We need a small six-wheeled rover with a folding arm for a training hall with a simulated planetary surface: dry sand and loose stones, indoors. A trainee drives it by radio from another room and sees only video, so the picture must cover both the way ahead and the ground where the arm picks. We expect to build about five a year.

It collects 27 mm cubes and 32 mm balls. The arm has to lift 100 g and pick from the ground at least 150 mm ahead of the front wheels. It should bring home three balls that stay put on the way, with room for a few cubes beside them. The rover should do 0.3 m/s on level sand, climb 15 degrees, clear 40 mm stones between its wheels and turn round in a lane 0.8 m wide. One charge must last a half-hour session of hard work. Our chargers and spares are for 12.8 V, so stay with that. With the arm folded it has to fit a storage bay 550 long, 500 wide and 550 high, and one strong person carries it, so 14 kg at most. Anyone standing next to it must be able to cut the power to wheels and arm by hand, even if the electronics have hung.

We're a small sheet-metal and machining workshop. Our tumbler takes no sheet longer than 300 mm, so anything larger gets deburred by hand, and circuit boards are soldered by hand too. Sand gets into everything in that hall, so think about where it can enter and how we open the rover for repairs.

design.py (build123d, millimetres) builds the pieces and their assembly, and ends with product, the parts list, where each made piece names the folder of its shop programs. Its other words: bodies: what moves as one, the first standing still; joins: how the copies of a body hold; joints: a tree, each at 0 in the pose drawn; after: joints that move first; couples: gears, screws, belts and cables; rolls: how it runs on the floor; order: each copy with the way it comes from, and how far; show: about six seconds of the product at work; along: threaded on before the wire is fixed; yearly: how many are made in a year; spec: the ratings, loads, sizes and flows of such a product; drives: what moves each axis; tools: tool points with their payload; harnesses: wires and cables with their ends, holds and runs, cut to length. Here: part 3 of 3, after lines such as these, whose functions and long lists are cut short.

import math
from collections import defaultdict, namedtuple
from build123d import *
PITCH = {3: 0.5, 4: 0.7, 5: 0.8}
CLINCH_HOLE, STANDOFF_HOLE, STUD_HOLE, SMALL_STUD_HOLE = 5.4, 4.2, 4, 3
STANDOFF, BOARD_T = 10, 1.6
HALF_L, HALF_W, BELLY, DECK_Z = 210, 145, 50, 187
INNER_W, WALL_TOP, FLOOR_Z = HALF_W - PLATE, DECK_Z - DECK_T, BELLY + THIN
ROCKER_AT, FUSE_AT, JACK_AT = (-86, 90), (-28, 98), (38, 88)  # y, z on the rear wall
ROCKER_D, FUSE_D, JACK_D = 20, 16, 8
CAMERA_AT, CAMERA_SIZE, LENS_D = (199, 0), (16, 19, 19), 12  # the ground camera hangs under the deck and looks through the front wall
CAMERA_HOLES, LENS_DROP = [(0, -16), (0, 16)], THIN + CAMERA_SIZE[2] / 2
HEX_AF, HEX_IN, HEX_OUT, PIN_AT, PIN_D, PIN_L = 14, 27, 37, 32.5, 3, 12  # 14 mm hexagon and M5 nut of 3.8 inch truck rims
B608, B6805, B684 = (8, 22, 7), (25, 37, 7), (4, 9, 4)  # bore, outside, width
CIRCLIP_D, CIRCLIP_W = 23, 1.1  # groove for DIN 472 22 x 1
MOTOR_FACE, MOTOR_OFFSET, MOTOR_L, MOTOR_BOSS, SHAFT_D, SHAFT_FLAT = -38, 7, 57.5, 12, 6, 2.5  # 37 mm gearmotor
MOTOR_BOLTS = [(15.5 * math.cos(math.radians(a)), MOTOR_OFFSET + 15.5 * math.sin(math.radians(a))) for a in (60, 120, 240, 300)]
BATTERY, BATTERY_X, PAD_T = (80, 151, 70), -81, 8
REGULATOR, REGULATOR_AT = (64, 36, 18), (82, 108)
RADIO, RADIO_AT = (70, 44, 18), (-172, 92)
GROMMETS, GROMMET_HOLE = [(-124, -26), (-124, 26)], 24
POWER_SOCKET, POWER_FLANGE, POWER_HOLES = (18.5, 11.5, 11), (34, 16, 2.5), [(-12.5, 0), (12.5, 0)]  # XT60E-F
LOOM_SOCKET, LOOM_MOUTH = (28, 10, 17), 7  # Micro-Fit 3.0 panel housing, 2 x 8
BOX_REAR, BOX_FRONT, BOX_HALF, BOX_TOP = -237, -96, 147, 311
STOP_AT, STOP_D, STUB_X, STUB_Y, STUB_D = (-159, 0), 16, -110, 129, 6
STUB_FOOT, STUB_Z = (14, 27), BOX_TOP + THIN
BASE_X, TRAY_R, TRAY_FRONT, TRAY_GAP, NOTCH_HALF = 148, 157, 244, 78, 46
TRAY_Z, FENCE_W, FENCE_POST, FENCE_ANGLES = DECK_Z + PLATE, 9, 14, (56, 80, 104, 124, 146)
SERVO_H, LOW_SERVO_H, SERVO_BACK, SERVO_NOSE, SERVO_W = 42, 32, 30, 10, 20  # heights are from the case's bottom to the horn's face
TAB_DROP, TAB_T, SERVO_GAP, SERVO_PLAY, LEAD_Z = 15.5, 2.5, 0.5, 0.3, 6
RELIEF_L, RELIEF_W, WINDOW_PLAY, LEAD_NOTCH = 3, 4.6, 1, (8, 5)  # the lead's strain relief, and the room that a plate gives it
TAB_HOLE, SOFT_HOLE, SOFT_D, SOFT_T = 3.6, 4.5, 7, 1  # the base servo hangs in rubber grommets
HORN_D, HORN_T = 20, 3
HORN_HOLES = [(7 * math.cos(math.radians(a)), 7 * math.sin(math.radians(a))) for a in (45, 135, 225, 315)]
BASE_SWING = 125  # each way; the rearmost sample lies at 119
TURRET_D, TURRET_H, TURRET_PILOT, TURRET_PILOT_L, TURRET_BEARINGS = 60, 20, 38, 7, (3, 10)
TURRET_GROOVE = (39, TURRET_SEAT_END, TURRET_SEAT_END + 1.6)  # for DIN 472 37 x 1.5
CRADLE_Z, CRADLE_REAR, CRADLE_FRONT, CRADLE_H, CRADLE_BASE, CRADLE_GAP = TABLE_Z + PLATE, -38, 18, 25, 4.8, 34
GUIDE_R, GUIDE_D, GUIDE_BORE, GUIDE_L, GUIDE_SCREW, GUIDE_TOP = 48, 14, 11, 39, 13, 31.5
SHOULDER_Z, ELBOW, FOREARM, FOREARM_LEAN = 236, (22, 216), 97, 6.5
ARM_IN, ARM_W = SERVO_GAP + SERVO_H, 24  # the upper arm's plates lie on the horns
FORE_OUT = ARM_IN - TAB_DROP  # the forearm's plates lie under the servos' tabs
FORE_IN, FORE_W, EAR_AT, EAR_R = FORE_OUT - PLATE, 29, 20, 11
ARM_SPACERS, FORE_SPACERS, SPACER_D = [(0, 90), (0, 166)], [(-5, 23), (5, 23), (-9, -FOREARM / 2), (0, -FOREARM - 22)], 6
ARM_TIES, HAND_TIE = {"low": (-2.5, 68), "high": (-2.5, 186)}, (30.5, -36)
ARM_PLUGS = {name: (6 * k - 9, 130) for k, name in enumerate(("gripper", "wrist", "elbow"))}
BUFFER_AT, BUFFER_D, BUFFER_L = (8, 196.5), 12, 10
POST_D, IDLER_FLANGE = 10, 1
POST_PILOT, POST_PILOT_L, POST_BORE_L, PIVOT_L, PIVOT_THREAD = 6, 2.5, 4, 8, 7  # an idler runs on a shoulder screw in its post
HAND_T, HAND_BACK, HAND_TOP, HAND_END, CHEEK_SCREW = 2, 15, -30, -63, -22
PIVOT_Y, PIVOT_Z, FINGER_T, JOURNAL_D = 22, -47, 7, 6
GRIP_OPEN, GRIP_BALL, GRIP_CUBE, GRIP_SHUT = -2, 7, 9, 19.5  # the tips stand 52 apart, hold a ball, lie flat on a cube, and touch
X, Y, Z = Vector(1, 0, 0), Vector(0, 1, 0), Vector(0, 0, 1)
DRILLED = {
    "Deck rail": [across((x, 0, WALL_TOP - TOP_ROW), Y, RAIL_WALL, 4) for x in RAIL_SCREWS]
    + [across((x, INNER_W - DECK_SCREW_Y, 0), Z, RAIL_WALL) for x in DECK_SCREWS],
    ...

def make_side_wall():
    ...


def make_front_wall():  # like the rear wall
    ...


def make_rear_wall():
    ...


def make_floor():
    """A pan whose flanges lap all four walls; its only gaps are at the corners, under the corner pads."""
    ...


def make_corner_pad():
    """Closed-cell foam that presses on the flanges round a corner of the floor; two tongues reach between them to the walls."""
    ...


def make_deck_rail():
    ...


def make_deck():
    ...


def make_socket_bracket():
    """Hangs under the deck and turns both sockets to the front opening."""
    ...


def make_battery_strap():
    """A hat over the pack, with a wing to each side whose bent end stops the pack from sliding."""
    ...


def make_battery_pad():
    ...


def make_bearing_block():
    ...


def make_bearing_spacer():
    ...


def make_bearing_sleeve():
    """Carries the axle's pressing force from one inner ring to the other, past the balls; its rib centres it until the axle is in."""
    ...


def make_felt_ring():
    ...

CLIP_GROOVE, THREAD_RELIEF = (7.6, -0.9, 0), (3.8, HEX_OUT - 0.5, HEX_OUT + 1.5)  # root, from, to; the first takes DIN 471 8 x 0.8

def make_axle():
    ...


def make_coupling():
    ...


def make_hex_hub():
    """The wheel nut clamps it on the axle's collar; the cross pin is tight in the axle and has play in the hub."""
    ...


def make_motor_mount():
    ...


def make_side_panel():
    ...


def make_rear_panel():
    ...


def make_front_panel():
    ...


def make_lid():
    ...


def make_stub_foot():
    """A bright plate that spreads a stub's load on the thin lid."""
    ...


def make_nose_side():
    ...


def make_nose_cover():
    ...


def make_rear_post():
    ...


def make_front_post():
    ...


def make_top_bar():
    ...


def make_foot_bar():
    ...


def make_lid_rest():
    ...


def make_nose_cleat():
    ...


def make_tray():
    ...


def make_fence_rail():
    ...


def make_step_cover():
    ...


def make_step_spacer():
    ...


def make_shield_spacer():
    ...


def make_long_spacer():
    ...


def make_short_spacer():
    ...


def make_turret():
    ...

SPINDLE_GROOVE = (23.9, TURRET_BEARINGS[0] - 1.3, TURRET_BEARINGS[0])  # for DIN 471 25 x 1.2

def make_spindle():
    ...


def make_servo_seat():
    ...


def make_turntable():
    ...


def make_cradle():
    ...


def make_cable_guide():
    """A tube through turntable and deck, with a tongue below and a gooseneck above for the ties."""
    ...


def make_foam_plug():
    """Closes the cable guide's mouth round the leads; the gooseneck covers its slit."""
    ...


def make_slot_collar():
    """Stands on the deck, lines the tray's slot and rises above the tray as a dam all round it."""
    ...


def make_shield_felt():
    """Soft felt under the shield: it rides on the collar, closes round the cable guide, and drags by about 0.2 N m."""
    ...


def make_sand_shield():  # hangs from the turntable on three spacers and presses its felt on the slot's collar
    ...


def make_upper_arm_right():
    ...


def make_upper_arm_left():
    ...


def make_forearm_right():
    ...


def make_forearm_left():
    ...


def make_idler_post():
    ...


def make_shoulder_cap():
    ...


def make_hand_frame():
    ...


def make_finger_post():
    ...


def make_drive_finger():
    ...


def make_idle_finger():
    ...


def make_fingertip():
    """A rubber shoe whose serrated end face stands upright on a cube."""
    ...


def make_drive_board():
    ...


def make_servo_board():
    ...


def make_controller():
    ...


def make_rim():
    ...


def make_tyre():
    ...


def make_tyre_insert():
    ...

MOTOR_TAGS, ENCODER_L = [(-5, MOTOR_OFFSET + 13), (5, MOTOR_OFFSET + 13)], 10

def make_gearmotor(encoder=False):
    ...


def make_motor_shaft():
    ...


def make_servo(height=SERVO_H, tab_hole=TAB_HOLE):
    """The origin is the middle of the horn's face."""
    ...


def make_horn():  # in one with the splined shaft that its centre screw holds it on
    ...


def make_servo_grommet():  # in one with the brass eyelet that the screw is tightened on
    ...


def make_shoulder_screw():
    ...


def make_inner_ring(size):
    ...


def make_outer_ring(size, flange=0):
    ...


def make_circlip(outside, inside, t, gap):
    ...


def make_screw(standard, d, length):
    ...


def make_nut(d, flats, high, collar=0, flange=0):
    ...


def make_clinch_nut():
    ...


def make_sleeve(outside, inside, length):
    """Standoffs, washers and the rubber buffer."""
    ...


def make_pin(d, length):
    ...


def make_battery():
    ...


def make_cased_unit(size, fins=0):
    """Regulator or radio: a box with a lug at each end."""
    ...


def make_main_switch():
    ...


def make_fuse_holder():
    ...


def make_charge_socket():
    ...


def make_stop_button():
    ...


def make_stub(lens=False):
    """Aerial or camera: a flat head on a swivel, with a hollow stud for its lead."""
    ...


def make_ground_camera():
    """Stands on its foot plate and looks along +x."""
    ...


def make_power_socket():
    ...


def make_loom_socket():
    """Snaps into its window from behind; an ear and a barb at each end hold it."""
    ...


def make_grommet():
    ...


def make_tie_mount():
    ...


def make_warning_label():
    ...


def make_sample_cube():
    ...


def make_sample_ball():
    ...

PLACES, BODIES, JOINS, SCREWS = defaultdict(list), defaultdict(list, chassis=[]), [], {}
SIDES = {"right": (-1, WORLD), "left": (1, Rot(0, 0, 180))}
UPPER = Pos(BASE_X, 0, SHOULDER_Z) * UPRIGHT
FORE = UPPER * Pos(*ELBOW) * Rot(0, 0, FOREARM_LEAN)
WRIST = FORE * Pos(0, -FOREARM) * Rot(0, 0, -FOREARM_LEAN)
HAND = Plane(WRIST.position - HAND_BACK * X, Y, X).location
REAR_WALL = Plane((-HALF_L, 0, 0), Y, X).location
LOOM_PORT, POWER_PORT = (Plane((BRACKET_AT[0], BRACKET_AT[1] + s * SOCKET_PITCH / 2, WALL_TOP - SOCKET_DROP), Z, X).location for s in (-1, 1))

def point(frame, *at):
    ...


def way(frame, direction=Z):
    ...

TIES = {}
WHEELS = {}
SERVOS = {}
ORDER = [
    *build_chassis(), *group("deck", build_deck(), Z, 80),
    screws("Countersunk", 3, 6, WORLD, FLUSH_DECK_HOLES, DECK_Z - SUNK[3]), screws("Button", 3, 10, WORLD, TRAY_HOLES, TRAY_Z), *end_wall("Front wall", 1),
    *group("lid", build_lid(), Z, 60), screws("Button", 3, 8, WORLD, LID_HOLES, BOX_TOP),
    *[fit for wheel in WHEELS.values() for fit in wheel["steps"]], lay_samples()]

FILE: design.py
# ---------------------------------------------------------------- wiring
# Rails: BAT 12.8 V from the pack through the 30 A time-lag panel fuse; 18 A with every drive at its rating.
#   PWR is BAT behind the wheels' 40 A stop relay; it feeds the left and the right bridge (15 A at stall) through a 20 A fuse each.
#   +12V, 2 A, comes through the main switch. It feeds the controller, and through the stop button becomes COIL, which pulls the arm's
#   relay, pulls the wheels' relay (with the controller's enable) and lets the servo pulses out.
#   Each bridge's gate drivers take the higher of its own rail and +12V, so they hold the upper switches off for as long as the rail lives.
#   REG is BAT behind the arm's 16 A stop relay and a 10 A fuse. +6V is the regulator's, limited to 20 A; six stalled servos take 16.5 A.
#   +5V, 3 A, is made on the controller; the encoders take it as VENC, through 0.5 A. Drive and servo board each make 5 V for their own chips.
# Loads: wheel motors (1.8 A running, 5 A at stall) on drive board J5 to J10, each behind a resettable fuse that holds 2 A and trips at 4;
#   encoders on J11 and J12, and on through the loom. Servos (at stall 3 A in shoulder and elbow, else 2.5 A) on servo board J1 to J6, each
#   behind a current sensor and a resettable fuse that holds 1.1 A and trips at 1.95. By these currents the controller stops closing the
#   gripper at 0.6 A, evens out the two shoulder servos and backs a blocked joint off. Stop button on controller J3; radio on J4; both cameras
#   and the aerial on the radio.
# Wires are silicone: AWG12 (38 A) on BAT and +6V, AWG16 on REG, AWG18 to the motors, AWG24 (6.9 A) to the servos.
# The stop button cuts the power of every drive, wheels and arm, by relay contacts and without the controller. The bridges then short the
#   wheel motors; the arm goes limp, sinks against its gearing and can be pushed aside. Its pulse generator wakes with all outputs off, so
#   releasing the button doesn't move it. A lost link or a reset leaves the arm powered and holding. It is folded before switching off.
# Deck and chassis part at two sockets that face the front opening. For service the front wall comes off, both plugs are pulled, and the
#   deck lifts off with its rails, housing shut, by the eight rail screws in the side walls.
MOTOR_PLUGS = {wheel: f"J{k}" for k, wheel in enumerate(WHEELS, 5)}
ENCODER_PLUGS = {"right": "J11", "left": "J12"}
SERVO_PLUGS = ["base", "shoulder left", "shoulder right", "elbow", "wrist", "gripper"]
PANEL_NETS, STOP_NETS, RADIO_NETS = ["SWITCH", "+12V", "CHARGE", "GND"], ["+12V", "COIL"], ["+5V", "GND", "TX", "RX"]
LOOM_NETS = ["+12V", "GND", "COIL", "VENC", "PWM_LA", "PWM_LB", "PWM_RA", "PWM_RB", "ENABLE", "ISL", "ISR", "ELA", "ELB", "ERA", "ERB", "GND"]
SIGNAL_NETS = ["GND", "SDA", "GND", "SCL", "COIL"]
COLOURS = {"GND": "black", "+12V": "red", "+5V": "orange", "VENC": "orange", "COIL": "yellow"}
SIGNAL_COLOURS = ["white", "blue", "green", "violet", "grey", "brown"]
IN_CHASSIS, ON_DECK, ON_LID = "Drive board-1", TIES["arm"]["tie"], TIES["lid 1"]["tie"]  # the steps after which the leads are laid
BY_HATCH = "@deck"  # the two plugs that join deck and chassis go straight into their sockets through the open front


def encoder_nets(side):
    return ["VENC", "GND", f"E{side[0].upper()}A", f"E{side[0].upper()}B"]


def motor_nets(wheel):
    """The motor's own fused lead, and the half bridge that its side shares."""
    side, axle, _ = wheel.upper().split()
    return [f"M{side[0]}_{axle}", f"M{side[0]}B"]


def socket(board, ref, **more):
    return {"board": f"{board}-1", "ref": ref, **more}


def end(on, by, at, out, across_pins=None, pitch=None, **more):
    return {"on": on, "by": by, "at": at, "out": out, **({"row": across_pins} if across_pins else {}), **({"pitch": pitch} if pitch else {}), **more}


def pin_to_pin(nets, size, amps=0.1):
    return [[net, f"a.{k}", f"b.{k}", f"{size} {COLOURS.get(net, SIGNAL_COLOURS[k % 6])}", amps if net in COLOURS else 0.02] for k, net in enumerate(nets, 1)]


def power_pair(nets, amps, size="AWG18"):
    colours = ("black", "red") if nets[0] == "GND" else ("red", "black")
    return [[net, f"a.{k}", f"b.{k}", f"{size} silicone {colour}", amps] for k, net, colour in zip((1, 2), nets, colours)]


def holds_on(route):
    return {hold: TIES[hold] for hold in route if isinstance(hold, str)}


def lead(name, after, a, b, route, cover=None, **conductors):
    """A harness with two ends."""
    run = ["a", *route, "b"]
    return {"name": name, "after": after, "ends": {"a": a, "b": b}, "holds": holds_on(route),
            "runs": [{"via": run, "cover": cover} if cover else run], **conductors}


def wheel_leads():
    for side, (s, _) in SIDES.items():
        routes = {"rear": [145, f"{side} wall 1", 92, f"{side} wall 0", 135], "middle": [100, (25, s * 38, 112)], "front": [90, (140, s * 50, 108)]}
        for axle, route in routes.items():
            name = f"{side} {axle} wheel"
            motor, frame = WHEELS[name]["motor"][0], WHEELS[name]["frame"]
            tags = end(motor, "solder", point(frame, 0, MOTOR_TAGS[0][1] + 0.25, MOTOR_FACE - MOTOR_L - 3), Z, X, 10)
            yield lead(f"{side} {axle} motor", IN_CHASSIS, socket("Drive board", MOTOR_PLUGS[name], keyed="length and label"), tags, route, "twisted",
                       wires=power_pair(motor_nets(name), 1.8))
            if axle == "middle":
                cap = end(motor, "lead", point(frame, 0, MOTOR_OFFSET, MOTOR_FACE - MOTOR_L - ENCODER_L / 2) + 10 * X, X, Z, 1.2)
                yield lead(f"{side} encoder", IN_CHASSIS, socket("Drive board", ENCODER_PLUGS[side]), cap, [42], wires=pin_to_pin(encoder_nets(side), "AWG26"))


def supply_leads():
    behind = lambda at, depth: point(REAR_WALL, *at, depth)
    heavy = "AWG12 silicone"
    yield {
        "name": "Battery", "after": IN_CHASSIS,
        "ends": {"board": socket("Drive board", "J1"), "fuse": end("Fuse holder-1", "spade 6.3", behind(FUSE_AT, 42), X, Y, 7),
                 "plus": end("Battery-1", "lead", (BATTERY_X - BATTERY[0] / 2, 8, 78), -X), "minus": end("Battery-1", "lead", (BATTERY_X - BATTERY[0] / 2, 8, 92), -X)},
        "holds": holds_on(["supply 0", "supply 1"]),
        "runs": [["board", 134, "supply 0", 49, "supply 1", 84, "fuse"], ["supply 1", 95, (-145, 4, 112), "minus"], ["fuse", 74, "plus"]],
        "wires": [["PACK", "plus.1", "fuse.2", f"{heavy} red", 18], ["BAT", "fuse.1", "board.2", f"{heavy} red", 18], ["GND", "minus.1", "board.1", f"{heavy} black", 18]]}
    yield {
        "name": "Rear panel", "after": IN_CHASSIS,
        "ends": {"board": socket("Drive board", "J2"), "switch": end("Main switch-1", "solder", behind(ROCKER_AT, 19) + 2.4 * Z, Z, Y, 7),
                 "jack": end("Charge socket-1", "solder", behind(JACK_AT, 13), X, Y, 4)},
        "holds": holds_on(["panel 0", "panel 1"]),
        "runs": [["board", 134, "panel 0", 49, "panel 1", 118, "switch"], ["panel 1", 150, (-160, -10, 125), "jack"]],
        "wires": [[net, f"board.{k}", pin, f"AWG20 {colour}", amps] for k, net, pin, colour, amps in
                  zip((1, 2, 3, 4), PANEL_NETS, ("switch.1", "switch.2", "jack.1", "jack.2"), ("red", "orange", "brown", "black"), (0.6, 0.6, 2, 2))]}
    exits = [end("Regulator-1", "lead", (REGULATOR_AT[0] + s * REGULATOR[0] / 2, REGULATOR_AT[1] + 12, FLOOR_Z + 8), s * X, Y, 5) for s in (1, -1)]
    yield lead("Regulator input", IN_CHASSIS, socket("Drive board", "J4"), exits[0], [125], wires=power_pair(["GND", "REG"], 5, "AWG16"))
    plug = end("Power socket-1", "XT60", point(POWER_PORT, 0, 0, POWER_FLANGE[2]), X, Z, after=BY_HATCH)
    yield lead("Regulator output", IN_CHASSIS, exits[1], plug, [70, "servo supply 0", 130, "servo supply 1", 110, (196, 122, 146)],
               wires=power_pair(["GND", "+6V"], 9, "AWG12"))
    cups = end("Power socket-1", "solder", point(POWER_PORT, 0, 0, -POWER_SOCKET[2]), -X, Z, 7.2)
    yield lead("Servo feed", ON_DECK, socket("Servo board", "J7", keyed="the other gender than the battery's"), cups, [145, (0, 66, 132), "servo feed", 85],
               wires=power_pair(["GND", "+6V"], 9, "AWG12"))


def housing_leads():
    radio_top = DECK_Z + RADIO[2]
    on_radio = lambda by, x, y: end("Radio-1", by, (RADIO_AT[0] + x, RADIO_AT[1] + y, radio_top), Z, X)
    video = {"kind": "3x0.08 screened cable", "d": 2.5, "from": "a", "to": "b",
             "cores": [["+5V", "1", "1", "red", 0.1], ["GND", "2", "2", "black", 0.1], ["VIDEO", "3", "3", "yellow", 0.01]]}
    signal_hole, loom_hole = [(*at, WALL_TOP) for at in GROMMETS]
    housing = end("Socket bracket-1", "Micro-Fit 2x8", point(LOOM_PORT, 0, 0, LOOM_MOUTH - LOOM_SOCKET[2]), -X, Z, drawn="Loom socket-1", mates="Chassis loom.b")
    plug = end("Loom socket-1", "Micro-Fit 2x8", point(LOOM_PORT, 0, 0, LOOM_MOUTH), X, Z, after=BY_HATCH, mates="Control loom.b")
    yield lead("Control loom", ON_DECK, socket("Controller", "J1"), housing,
               [150, loom_hole, "loom 0", 132, "loom 1", 87], "braid", wires=pin_to_pin(LOOM_NETS, "AWG26", 0.6))
    yield lead("Chassis loom", IN_CHASSIS, socket("Drive board", "J3"), plug,
               [150, (44, 80, 124), "wall loom 0", 72, "wall loom 1", 135, (196, 100, 128)], "braid", wires=pin_to_pin(LOOM_NETS, "AWG26", 0.6))
    yield lead("Servo signals", ON_DECK, socket("Controller", "J2"), socket("Servo board", "J8"), [150, signal_hole], "braid", wires=pin_to_pin(SIGNAL_NETS, "AWG26"))
    yield lead("Radio", ON_DECK, socket("Controller", "J4"), on_radio("JST XH 4", -10, -12), [60], wires=pin_to_pin(RADIO_NETS, "AWG24", 0.7))
    # The loops above the ties on the panels let the lid lift by a hand's width.
    yield lead("Stop button", ON_LID, end("Stop button-1", "solder", (*STOP_AT, BOX_TOP - 28), -Z, X, 7), socket("Controller", "J3"), [150, "stop", 68], "twisted",
               wires=pin_to_pin(STOP_NETS, "AWG24"))
    yield lead("Camera", ON_LID, end("Camera-1", "lead", (STUB_X, -STUB_Y, STUB_Z - 8), -Z), {**on_radio("JST PH 3", -22, 10), "fitted_in_place": True},
               [80, "lid 0", 127, "lid 1", 150, "camera", 150], cables=[video])
    yield lead("Ground camera", ON_DECK, end("Ground camera-1", "lead", (CAMERA_AT[0], CAMERA_SIZE[1] / 2, WALL_TOP - LENS_DROP - 3), Y), on_radio("JST PH 3", 24, -10),
               [68, "video 0", 66, "video 1", 98, "video 2", 92, "video 3", 125, (GROMMETS[1][0] + 3, GROMMETS[1][1] + 4, WALL_TOP), "video 4", 90], cables=[video])
    yield lead("Aerial", ON_LID, end("Aerial-1", "lead", (STUB_X, STUB_Y, STUB_Z - 8), -Z), {**on_radio("U.FL", 10, 8), "row": Y, "exit": X}, [140, "aerial", 100],
               cables=[{"kind": "coax 1.13", "d": 1.13, "from": "a", "to": "b", "amps": 0.05}])


def servo_end(name):
    place, height = SERVOS[name]["place"], LOW_SERVO_H if name == "gripper" else SERVO_H
    return end(SERVOS[name]["by"][0], "lead", point(place, SERVO_BACK + RELIEF_L, 0, LEAD_Z - height), way(place, X), way(place, Y), 1.4)


def servo_wires(name, plug, unit):
    k = SERVO_PLUGS.index(name) + 1
    return [[net, f"{plug}.{pin}", f"{unit}.{pin}", wire, amps] for pin, net, wire, amps in
            ((1, f"S{k}", "AWG26 silicone white", 0.02), (2, f"V{k}", "AWG24 silicone red", 1.6), (3, "GND", "AWG24 silicone black", 1.6))]


def arm_leads():
    """Elbow, wrist and gripper servos plug into extension leads on the upper arm; the plugs at the board pass the cable guide one by one."""
    yield lead("Base servo", ON_DECK, servo_end("base"), socket("Servo board", "J1", keyed="label"),
               [88, (199, -28, 156), "base lead 0", 146, "base lead 1", 144], wires=servo_wires("base", "b", "a"))
    guide_x, gap, units = BASE_X - GUIDE_R, -(ARM_IN + FORE_OUT) / 2, list(enumerate(SERVO_PLUGS[1:], 2))
    extended = {name: point(UPPER, *at, 4.5 - ARM_IN) for name, at in ARM_PLUGS.items()}
    behind = [point(UPPER, x - 7, y, 6 - ARM_IN) for x, y in ARM_SPACERS]
    inline = lambda name, out, **more: end("Upper arm left-1", "SL 3", extended[name], out, Y, keyed="label", **more)
    tie = lambda copy, at, along: {"tie": copy, "at": at, "along": along}
    sleeved = lambda *run: {"via": list(run), "cover": "braid"}  # where the leads cross the plates' edges
    yield {
        "name": "Arm", "after": ON_DECK,
        "ends": {**{f"J{k}": socket("Servo board", f"J{k}", keyed="label") for k, _ in units},
                 **{name: inline(name, -Z, mates=f"Forearm.{name} plug") if name in extended else servo_end(name) for _, name in units}},
        "holds": {
            "deck": TIES["arm"], "low": TIES["low"],
            "tongue": tie("Cable guide-1", (guide_x + 0.5, 0, CRADLE_Z - GUIDE_L - 7), Z),
            "mast": tie("Cable guide-1", (guide_x + 1.5, 0, CRADLE_Z + 12), Z),
            "gooseneck": tie("Cable guide-1", (guide_x + 28, 0, CRADLE_Z + GUIDE_TOP + 2.8), X)},
        "runs": [*[[f"J{k}", 95, "deck"] for k, _ in units],
                 ["deck", 185, (84, 0, 112), "tongue", 59, "mast", 47, "gooseneck", 120, "low"],
                 *[["mast", 31, (guide_x + 6, s * 9, SHOULDER_Z + 6), f"shoulder {side}"] for side, (s, _) in SIDES.items()],
                 *[["low", 57, behind[0], name] for name in extended]],
        "wires": [wire for k, name in units for wire in servo_wires(name, f"J{k}", name)]}
    yield {
        "name": "Forearm", "after": ON_DECK,
        "ends": {**{f"{name} plug": inline(name, Z, mates=f"Arm.{name}") for name in extended}, **{name: servo_end(name) for name in extended}},
        "holds": {
            "high": TIES["high"],
            "fore": tie("Forearm left-1", point(FORE, 12, -24, -FORE_OUT - 3), way(FORE, -Y)),
            "cuff": tie("Forearm left-1", point(FORE, -9, 26 - FOREARM, -FORE_OUT - 2), way(FORE, -Y)),
            "hand": tie("Hand frame-1", point(HAND, *HAND_TIE, -1.8), -Z)},
        "runs": [*[[f"{name} plug", 51, behind[1], "high"] for name in extended],
                 sleeved("high", 97, point(FORE, 0, 12, gap), "fore"),
                 sleeved("fore", 68, point(FORE, 4, -47, -FORE_IN), "elbow"), sleeved("fore", 63, point(FORE, 4, -42, -FORE_IN), "wrist"),
                 sleeved("fore", 55, "cuff", 75, "hand", 31, "gripper")],
        "wires": [wire for name in extended for wire in servo_wires(name, f"{name} plug", name)]}


HARNESSES = [*supply_leads(), *wheel_leads(), *housing_leads(), *arm_leads()]


def copies(piece, shape):
    return [place * shape for place in PLACES[piece]]


if __name__ == "__main__":
    assembly = Compound(children=[
        *copies("Floor", make_floor()),  # Floor
        *copies("Rear wall", make_rear_wall()),  # Rear wall

        *copies("Front wall", make_front_wall()),  # Front wall
        *copies("Side wall", make_side_wall()),  # Side wall
        *copies("Deck rail", make_deck_rail()),  # Deck rail
        *copies("Deck", make_deck()),  # Deck
        *copies("Corner pad", make_corner_pad()),  # Corner pad
        *copies("Socket bracket", make_socket_bracket()),  # Socket bracket
        *copies("Battery strap", make_battery_strap()),  # Battery strap
        *copies("Battery pad", make_battery_pad()),  # Battery pad
        *copies("Bearing block", make_bearing_block()),  # Bearing block
        *copies("Bearing spacer", make_bearing_spacer()),  # Bearing spacer
        *copies("Bearing sleeve", make_bearing_sleeve()),  # Bearing sleeve
        *copies("Felt ring", make_felt_ring()),  # Felt ring
        *copies("Axle", make_axle()),  # Axle
        *copies("Coupling", make_coupling()),  # Coupling
        *copies("Hex hub", make_hex_hub()),  # Hex hub
        *copies("Motor mount", make_motor_mount()),  # Motor mount
        *copies("Rear post", make_rear_post()),  # Rear post
        *copies("Front post", make_front_post()),  # Front post
        *copies("Foot bar", make_foot_bar()),  # Foot bar
        *copies("Top bar", make_top_bar()),  # Top bar
        *copies("Lid rest", make_lid_rest()),  # Lid rest
        *copies("Rear panel", make_rear_panel()),  # Rear panel
        *copies("Front panel", make_front_panel()),  # Front panel
        *copies("Side panel", make_side_panel()),  # Side panel
        *copies("Lid", make_lid()),  # Lid
        *copies("Stub foot", make_stub_foot()),  # Stub foot
        *copies("Nose cover", make_nose_cover()),  # Nose cover
        *copies("Nose side", make_nose_side()),  # Nose side
        *copies("Nose cleat", make_nose_cleat()),  # Nose cleat
        *copies("Tray", make_tray()),  # Tray
        *copies("Fence rail", make_fence_rail()),  # Fence rail
        *copies("Step spacer", make_step_spacer()),  # Step spacer
        *copies("Step cover", make_step_cover()),  # Step cover
        *copies("Turret", make_turret()),  # Turret
        *copies("Spindle", make_spindle()),  # Spindle
        *copies("Servo seat", make_servo_seat()),  # Servo seat
        *copies("Turntable", make_turntable()),  # Turntable
        *copies("Cradle", make_cradle()),  # Cradle
        *copies("Cable guide", make_cable_guide()),  # Cable guide
        *copies("Sand shield", make_sand_shield()),  # Sand shield
        *copies("Shield felt", make_shield_felt()),  # Shield felt
        *copies("Slot collar", make_slot_collar()),  # Slot collar
        *copies("Foam plug", make_foam_plug()),  # Foam plug
        *copies("Shield spacer", make_shield_spacer()),  # Shield spacer
        *copies("Upper arm right", make_upper_arm_right()),  # Upper arm right
        *copies("Upper arm left", make_upper_arm_left()),  # Upper arm left
        *copies("Long spacer", make_long_spacer()),  # Long spacer
        *copies("Shoulder cap", make_shoulder_cap()),  # Shoulder cap
        *copies("Forearm right", make_forearm_right()),  # Forearm right
        *copies("Forearm left", make_forearm_left()),  # Forearm left
        *copies("Short spacer", make_short_spacer()),  # Short spacer
        *copies("Idler post", make_idler_post()),  # Idler post
        *copies("Hand frame", make_hand_frame()),  # Hand frame
        *copies("Finger post", make_finger_post()),  # Finger post
        *copies("Drive finger", make_drive_finger()),  # Drive finger
        *copies("Idle finger", make_idle_finger()),  # Idle finger
        *copies("Fingertip", make_fingertip()),  # Fingertip
        *copies("Drive board", make_drive_board()),  # Drive board
        *copies("Servo board", make_servo_board()),  # Servo board
        *copies("Controller", make_controller()),  # Controller
        *copies("Rim", make_rim()),  # Rim
        *copies("Tyre", make_tyre()),  # Tyre
        *copies("Tyre insert", make_tyre_insert()),  # Tyre insert
        *copies("Gearmotor", make_gearmotor()),  # Gearmotor
        *copies("Gearmotor shaft", make_motor_shaft()),  # Gearmotor shaft
        *copies("Encoder gearmotor", make_gearmotor(encoder=True)),  # Encoder gearmotor
        *copies("Encoder gearmotor shaft", make_motor_shaft()),  # Encoder gearmotor shaft
        *copies("Servo", make_servo()),  # Servo
        *copies("Servo horn", make_horn()),  # Servo horn
        *copies("Base servo", make_servo(tab_hole=SOFT_HOLE)),  # Base servo
        *copies("Base servo horn", make_horn()),  # Base servo horn
        *copies("Servo grommet", make_servo_grommet()),  # Servo grommet
        *copies("Wrist servo", make_servo()),  # Wrist servo
        *copies("Wrist servo horn", make_horn()),  # Wrist servo horn
        *copies("Gripper servo", make_servo(LOW_SERVO_H)),  # Gripper servo
        *copies("Gripper servo horn", make_horn()),  # Gripper servo horn
        *copies("Wheel bearing outer", make_outer_ring(B608)),  # Wheel bearing outer
        *copies("Wheel bearing inner", make_inner_ring(B608)),  # Wheel bearing inner
        *copies("Turret bearing outer", make_outer_ring(B6805)),  # Turret bearing outer
        *copies("Turret bearing inner", make_inner_ring(B6805)),  # Turret bearing inner
        *copies("Idler bearing outer", make_outer_ring(B684, IDLER_FLANGE)),  # Idler bearing outer
        *copies("Idler bearing inner", make_inner_ring(B684)),  # Idler bearing inner
        *copies("Battery", make_battery()),  # Battery
        *copies("Regulator", make_cased_unit(REGULATOR, fins=7)),  # Regulator
        *copies("Radio", make_cased_unit(RADIO)),  # Radio
        *copies("Main switch", make_main_switch()),  # Main switch
        *copies("Fuse holder", make_fuse_holder()),  # Fuse holder
        *copies("Charge socket", make_charge_socket()),  # Charge socket
        *copies("Power socket", make_power_socket()),  # Power socket
        *copies("Loom socket", make_loom_socket()),  # Loom socket
        *copies("Stop button", make_stop_button()),  # Stop button
        *copies("Camera", make_stub(lens=True)),  # Camera
        *copies("Ground camera", make_ground_camera()),  # Ground camera
        *copies("Aerial", make_stub()),  # Aerial
        *copies("Grommet", make_grommet()),  # Grommet
        *copies("Tie mount", make_tie_mount()),  # Tie mount
        *copies("Warning label", make_warning_label()),  # Warning label
        *copies("Folding buffer", make_sleeve(BUFFER_D, 3, BUFFER_L)),  # Folding buffer
        *copies("Sample cube", make_sample_cube()),  # Sample cube
        *copies("Green ball", make_sample_ball()),  # Green ball
        *copies("Blue ball", make_sample_ball()),  # Blue ball
        *copies("Bore circlip", make_circlip(CIRCLIP_D, 18.5, 1, 5)),  # Bore circlip
        *copies("Turret circlip", make_circlip(TURRET_GROOVE[0], 32, 1.5, 8)),  # Turret circlip
        *copies("Shaft circlip", make_circlip(28.5, SPINDLE_GROOVE[0], 1.2, 3)),  # Shaft circlip
        *copies("Axle circlip", make_circlip(10.6, CLIP_GROOVE[0], 0.8, 1.5)),  # Axle circlip
        *copies("Cross pin", make_pin(PIN_D, PIN_L)),  # Cross pin
        *copies("Stud", make_pin(STUD_HOLE, 10)),  # Stud
        *copies("Small stud", make_pin(SMALL_STUD_HOLE, 8)),  # Small stud
        *copies("Board standoff", make_sleeve(STANDOFF_HOLE, 3, STANDOFF)),  # Board standoff
        *copies("Fence post", make_sleeve(STANDOFF_HOLE, 3, FENCE_POST)),  # Fence post
        *copies("Clinch nut", make_clinch_nut()),  # Clinch nut
        *copies("Washer", make_sleeve(9, 3.2, 0.8)),  # Washer
        *copies("Shim", make_sleeve(5.5, 4.1, 0.5)),  # Shim
        *copies("Shoulder screw", make_shoulder_screw()),  # Shoulder screw
        *copies("Wheel nut", make_nut(5, 8, 4.7, 1.5, 11.8)),  # Wheel nut
        *copies("Lock nut M4", make_nut(4, 7, 3.2, 1.8)),  # Lock nut M4
        *copies("Lock nut M3", make_nut(3, 5.5, 2.4, 1.6)),  # Lock nut M3
        *copies("Panel nut", make_nut(16, 19, 3)),  # Panel nut
        *copies("Socket nut", make_nut(JACK_D, 13, 4)),  # Socket nut
        *copies("Stub nut", make_nut(STUB_D, 10, 3.2)),  # Stub nut
        *copies("Button screw M3x5", make_screw("ISO7380", 3, 5)),  # Button screw M3x5
        *copies("Button screw M3x6", make_screw("ISO7380", 3, 6)),  # Button screw M3x6
        *copies("Button screw M3x8", make_screw("ISO7380", 3, 8)),  # Button screw M3x8
        *copies("Button screw M3x10", make_screw("ISO7380", 3, 10)),  # Button screw M3x10
        *copies("Button screw M3x12", make_screw("ISO7380", 3, 12)),  # Button screw M3x12
        *copies("Button screw M4x6", make_screw("ISO7380", 4, 6)),  # Button screw M4x6
        *copies("Cap screw M3x6", make_screw("ISO4762", 3, 6)),  # Cap screw M3x6
        *copies("Cap screw M4x16", make_screw("ISO4762", 4, 16)),  # Cap screw M4x16
        *copies("Cap screw M4x20", make_screw("ISO4762", 4, 20)),  # Cap screw M4x20
        *copies("Countersunk screw M3x6", make_screw("ISO10642", 3, 6)),  # Countersunk screw M3x6
        *copies("Countersunk screw M3x10", make_screw("ISO10642", 3, 10)),  # Countersunk screw M3x10
        *copies("Countersunk screw M3x14", make_screw("ISO10642", 3, 14)),  # Countersunk screw M3x14
        *copies("Countersunk screw M3x16", make_screw("ISO10642", 3, 16)),  # Countersunk screw M3x16
        *copies("Countersunk screw M4x8", make_screw("ISO10642", 4, 8)),  # Countersunk screw M4x8
        *copies("Set screw M4x5", make_screw("ISO4026", 4, 5)),  # Set screw M4x5
    ])


# ---------------------------------------------------------------- product
def thread(d, start, end, male=False, pitch=None):
    return {"male": male, "d": d, "pitch": pitch or PITCH[d], "from": list(start), "to": list(end)}


def made(material, finish, *names):
    pieces = {name: {"folder": name.lower().replace(" ", "_"), "material": material, "finish": finish} for name in names}
    for name in names:
        if tapped := [hole for hole in DRILLED.get(name, ()) if hole.kind != "ream"]:
            pieces[name]["threads"] = [thread(hole.d, hole.at, hole.at + hole.along * hole.depth) for hole in tapped]
    return pieces


def bought(name, material, finish, grams, **more):
    return {"bought": name, "material": material, "finish": finish, "grams": grams, **more}


def gearmotor(piece, name, grams):
    return {piece: bought(name, "steel", "zinc steel", grams, threads=[thread(3, (*at, 0), (*at, -6)) for at in MOTOR_BOLTS]),
            f"{piece} shaft": bought(name, "steel", "steel", 7)}


def hobby_servo(piece, name, grams):
    tapped = [thread(3, (0, 0, 0), (0, 0, -6)), *[thread(3, (*at, 0), (*at, -HORN_T)) for at in HORN_HOLES]]
    return {piece: bought(name, "PA6-GF30", "black plastic", grams), f"{piece} horn": bought(name, "steel", "blackened steel", 7, threads=tapped)}


def panel_thread(d, pitch, length):
    return [thread(d, (0, 0, 0), (0, 0, -length), True, pitch)]


SHEET, BAR_STOCK = "aluminium 5052-H32", "aluminium 6061-T6"
WHEEL = "model-truck wheel 150 x 70, tyre glued over a foam insert, 14 mm hexagon"
DIGITAL = "digital, holds its angle without pulses, two ball bearings, round horn, 400 mm lead"
IDLER = "flanged ball bearing F684ZZ 4 x 9 x 4"
FINGER_PLANE = HAND_T + TAB_DROP + FINGER_T / 2

product = {
    "name": "Six-wheeled sampling rover with folding arm",
    "yearly": 5,
    "pieces": {
        **made(SHEET, "aluminium", "Floor", "Rear wall", "Front wall", "Side wall", "Deck", "Battery strap", "Socket bracket", "Stub foot"),
        **made(SHEET, "black paint", "Rear panel", "Front panel", "Side panel", "Lid", "Nose cover", "Nose side", "Step cover"),
        **made(SHEET, "black anodised", "Tray", "Fence rail", "Sand shield", "Hand frame"),
        **made(BAR_STOCK, "aluminium", "Deck rail", "Bearing block", "Bearing spacer", "Hex hub", "Motor mount", "Rear post", "Front post", "Foot bar",
               "Top bar", "Lid rest", "Nose cleat", "Step spacer", "Spindle", "Servo seat", "Shoulder cap", "Idler post", "Finger post"),
        **made(BAR_STOCK, "black anodised", "Turret", "Turntable", "Cradle", "Upper arm right", "Upper arm left", "Forearm right", "Forearm left",
               "Long spacer", "Short spacer", "Shield spacer"),
        **made("stainless steel 303", "stainless steel", "Axle", "Coupling", "Bearing sleeve"),
        **made("PA12", "#d8cdb4 plastic", "Drive finger", "Idle finger"),
        **made("PA12", "black plastic", "Cable guide", "Slot collar"),
        **made("rubber NR", "black rubber", "Fingertip"),
        **made("foam", "dark grey foam", "Battery pad", "Corner pad", "Foam plug"),
        **made("felt", "grey felt", "Felt ring"),
        **made("felt", "black felt", "Shield felt"),
        **made("FR4", "green plastic", "Drive board", "Servo board", "Controller"),
        "Rim": bought(WHEEL, "PA6", "#e6e1d6 plastic", 80),
        "Tyre": bought(WHEEL, "rubber NR", "#3c372f rubber", 220),
        "Tyre insert": bought(WHEEL, "foam", "grey foam", 30),
        **gearmotor("Gearmotor", "DC gear motor 37D 12 V 100:1, 50 rpm, 3 N m and 5 A at stall", 195),
        **gearmotor("Encoder gearmotor", "DC gear motor 37D 12 V 100:1, 50 rpm, 3 N m and 5 A at stall, with two-channel magnetic encoder", 205),
        **hobby_servo("Base servo", f"standard servo 6 V 2 N m, 2.5 A at stall, 270 degrees, metal gears 300:1, {DIGITAL}", 55),
        **hobby_servo("Servo", f"standard servo 6 V 3.5 N m, 3 A at stall, 180 degrees, steel gears 370:1, {DIGITAL}", 60),
        **hobby_servo("Wrist servo", f"standard servo 6 V 1.3 N m, 2.5 A at stall, 180 degrees, metal gears 250:1, {DIGITAL}", 50),
        **hobby_servo("Gripper servo", f"low-profile servo 6 V 1.4 N m, 2.5 A at stall, metal gears, {DIGITAL}", 42),
        "Servo grommet": bought("servo mounting grommet with brass eyelet, for M3", "rubber NBR", "black rubber", 0.3),
        "Shoulder screw": bought(f"shoulder screw {B684[0]} x {PIVOT_L}, M3", "stainless steel 304", "stainless steel", 2,
                                 threads=[thread(3, (0, 0, -PIVOT_L), (0, 0, -PIVOT_L - PIVOT_THREAD), True)]),
        "Wheel bearing outer": {"bought": "BEARING 608"},
        "Wheel bearing inner": {"bought": "BEARING 608"},
        "Turret bearing outer": {"bought": "BEARING 6805"},
        "Turret bearing inner": {"bought": "BEARING 6805"},
        "Idler bearing outer": bought(IDLER, "bearing steel 100Cr6", "steel", 0.8),
        "Idler bearing inner": bought(IDLER, "bearing steel 100Cr6", "steel", 0.3),
        "Battery": bought("LiFePO4 battery pack 12.8 V 10 Ah with 40 A protection board, thermistor and leads", "ABS", "blue plastic", 1400),
        "Regulator": bought("servo regulator, 12 V in, 6 V 20 A out, current-limited and short-circuit proof, with leads", "aluminium", "black anodised", 70),
        "Radio": bought("2.4 GHz video and serial radio 5 V 3 W, two camera inputs", "aluminium", "aluminium", 60),
        "Main switch": bought("round snap-in rocker switch 20 mm, 12 V 10 A", "PA6", "#5a1410 plastic", 6),
        "Fuse holder": bought("panel fuse holder 6.3 x 32 with 30 A time-lag fuse", "bakelite", "black plastic", 16, threads=panel_thread(FUSE_D, 1, 10)),
        "Charge socket": {"bought": "JACK 5.5x2.1"},
        "Power socket": bought("panel socket XT60E-F, 30 A", "PA6", "yellow plastic", 6),
        "Loom socket": bought("Micro-Fit 3.0 snap-in panel housing 43020-1600, 2 x 8, 5 A", "PA6", "black plastic", 3),
        "Stop button": bought("latching stop switch 16 mm, normally closed, 24 V 3 A", "PC", "red plastic", 12, threads=panel_thread(STOP_D, 1, 10)),
        "Camera": bought("miniature video camera 5 V 0.5 W on a swivel, with lead", "ABS", "black plastic", 12, threads=panel_thread(STUB_D, 0.75, 8)),
        "Aerial": bought("2.4 GHz stub aerial on a swivel, with coaxial lead", "ABS", "black plastic", 10, threads=panel_thread(STUB_D, 0.75, 8)),
        "Ground camera": bought("miniature video camera 19 x 19, 5 V 0.5 W, 150 degree lens, on a foot plate, with 600 mm lead", "ABS", "black plastic", 10),
        "Grommet": bought("open grommet, 19 bore, for a 24 hole", "rubber EPDM", "black rubber", 2),
        "Tie mount": bought("self-adhesive cable tie mount 19 x 19", "PA6", "black plastic", 0.8),
        "Warning label": bought("self-adhesive label 130 x 50, printed PRESS THE RED BUTTON BEFORE YOU REACH IN", "PC", "yellow plastic", 2),
        "Folding buffer": bought("rubber buffer 12 x 10 with M3 insert", "rubber NR", "black rubber", 2, threads=[thread(3, (0, 0, 0), (0, 0, 7))]),
        "Sample cube": bought("toy cube 27", "beech", "yellow paint", 14, prop=True),
        "Green ball": bought("toy ball 32, green", "PP", "#8fe0b0 plastic", 4, prop=True),
        "Blue ball": bought("toy ball 32, blue", "PP", "#3aa0e0 plastic", 4, prop=True),
        "Bore circlip": bought("circlip DIN 472 22 x 1", "spring steel", "blackened steel", 1, flexible=True),
        "Turret circlip": bought("circlip DIN 472 37 x 1.5", "spring steel", "blackened steel", 3.7, flexible=True),
        "Shaft circlip": bought("circlip DIN 471 25 x 1.2", "spring steel", "blackened steel", 1.8, flexible=True),
        "Axle circlip": bought("circlip DIN 471 8 x 0.8", "spring steel", "blackened steel", 0.2, flexible=True),
        "Cross pin": {"bought": f"ISO2338 {PIN_D}x{PIN_L}"},
        "Stud": {"bought": "STUD M4x10"},
        "Small stud": {"bought": "STUD M3x8"},
        "Board standoff": {"bought": f"STANDOFF M3x{STANDOFF}"},
        "Fence post": {"bought": f"STANDOFF M3x{FENCE_POST}"},
        "Clinch nut": {"bought": "CLINCH M4"},
        "Washer": bought("large washer ISO 7093 M3", "stainless steel 304", "stainless steel", 0.35),
        "Shim": bought("shim ring 4 x 5.5 x 0.5", "stainless steel 304", "stainless steel", 0.05),
        "Wheel nut": bought("flanged lock nut DIN 6926 M5", "steel", "blackened steel", 2, threads=[thread(5, (0, 0, 0), (0, 0, 6.2))]),
        "Lock nut M4": {"bought": "ISO10511 M4"},
        "Lock nut M3": {"bought": "ISO10511 M3"},
        "Panel nut": bought("panel nut M16 x 1", "brass", "chrome", 3, threads=[thread(16, (0, 0, 0), (0, 0, 3), pitch=1)]),
        "Socket nut": {"bought": "ISO4035 M8x1"},
        "Stub nut": {"bought": "ISO4035 M6x0.75"},
        **{piece: {"bought": "{} M{}x{}".format(*size), "finish": "stainless steel"} for piece, size in SCREWS.items()},
    },
    "bodies": BODIES,
    "joins": JOINS,
    "joints": [
        *[{"name": name, "type": "hinge", "on": "chassis", "moves": name, "at": wheel["frame"].position, "axis": Y} for name, wheel in WHEELS.items()],
        {"name": "base", "type": "hinge", "on": "chassis", "moves": "turntable", "at": [BASE_X, 0, TRAY_Z + TURRET_H / 2], "axis": Z, "range": [-BASE_SWING, BASE_SWING]},
        # forward, the upper arm ends 3 mm short of the tray's edge
        {"name": "shoulder", "type": "hinge", "on": "turntable", "moves": "upper arm", "at": UPPER.position, "axis": Y, "range": [-20, 115], "after": {"elbow": 140}},
        {"name": "elbow", "type": "hinge", "on": "upper arm", "moves": "forearm", "at": FORE.position, "axis": -Y, "range": [0, 170]},
        {"name": "wrist", "type": "hinge", "on": "forearm", "moves": "hand", "at": WRIST.position, "axis": -Y,
         "range": [FOREARM_LEAN - 85, FOREARM_LEAN + 85], "after": {"elbow": 90}},
        {"name": "gripper", "type": "hinge", "on": "hand", "moves": "drive finger", "at": point(HAND, -PIVOT_Y, PIVOT_Z, FINGER_PLANE), "axis": X,
         "range": [GRIP_OPEN, GRIP_SHUT]},
        {"name": "idle finger", "type": "hinge", "on": "hand", "moves": "idle finger", "at": point(HAND, PIVOT_Y, PIVOT_Z, FINGER_PLANE), "axis": X,
         "range": [-GRIP_SHUT, -GRIP_OPEN]},
    ],
    "couples": [{"follows": "idle finger", "drive": "gripper", "ratio": -1, "between": ["Idle finger-1", "Drive finger-1"]}],
    "rolls": {"along": X, "wheels": [[name, wheel["tyre"]] for name, wheel in WHEELS.items()]},
    "drives": [  # a servo is rated for a move, at half its stall torque or less; what it holds for long stays within a quarter
        # the servos have no brake: after a stop only their gearing slows the arm
        # the three motors of a side run in parallel on one bridge, and are listed one by one
        *[{"joint": name, "by": wheel["motor"], "rated": 1, "peak": 3, "speed": 300} for name, wheel in WHEELS.items()],
        {"joint": "base", "by": SERVOS["base"]["by"], "rated": 1, "peak": 2, "speed": 30},
        # the right and the left servo give this together, and only the right one is named
        {"joint": "shoulder", "by": SERVOS["shoulder right"]["by"], "rated": 2, "peak": 7, "speed": 30},
        {"joint": "elbow", "by": SERVOS["elbow"]["by"], "rated": 1, "peak": 3.5, "speed": 45},
        {"joint": "wrist", "by": SERVOS["wrist"]["by"], "rated": 0.65, "peak": 1.3, "speed": 60},
        {"joint": "gripper", "by": SERVOS["gripper"]["by"], "rated": 0.7, "peak": 1.4, "speed": 20},
    ],
    "tools": [{"on": "Hand frame-1", "at": point(HAND, 0, PIVOT_Z - 70, FINGER_PLANE), "payload_kg": 0.1}],
    "harnesses": HARNESSES,
    "order": ORDER,
    "show": [
        {"move": {"roll": 250}, "seconds": 1.2},
        {"move": {"elbow": 100, "shoulder": 20}, "seconds": 1},
        {"move": {"shoulder": 100, "elbow": 150, "wrist": -48}, "seconds": 1.2},
        {"move": {"gripper": GRIP_BALL}, "seconds": 0.5},
        {"move": {"shoulder": 5, "elbow": 65, "wrist": -60}, "seconds": 1.3},
        {"move": {"base": 70}, "seconds": 0.7},
        {"move": {"shoulder": 28, "elbow": 20.5, "wrist": 7.5}, "seconds": 0.7},
        {"move": {"gripper": 0}, "seconds": 0.3},
        {"move": {"shoulder": 4, "elbow": 30, "wrist": -26}, "seconds": 0.5},
        {"move": {"base": 0, "shoulder": 0, "elbow": 0, "wrist": 0}, "seconds": 1},
    ],
    "spec": {"grams": 12000, "volts": 12.8},
}
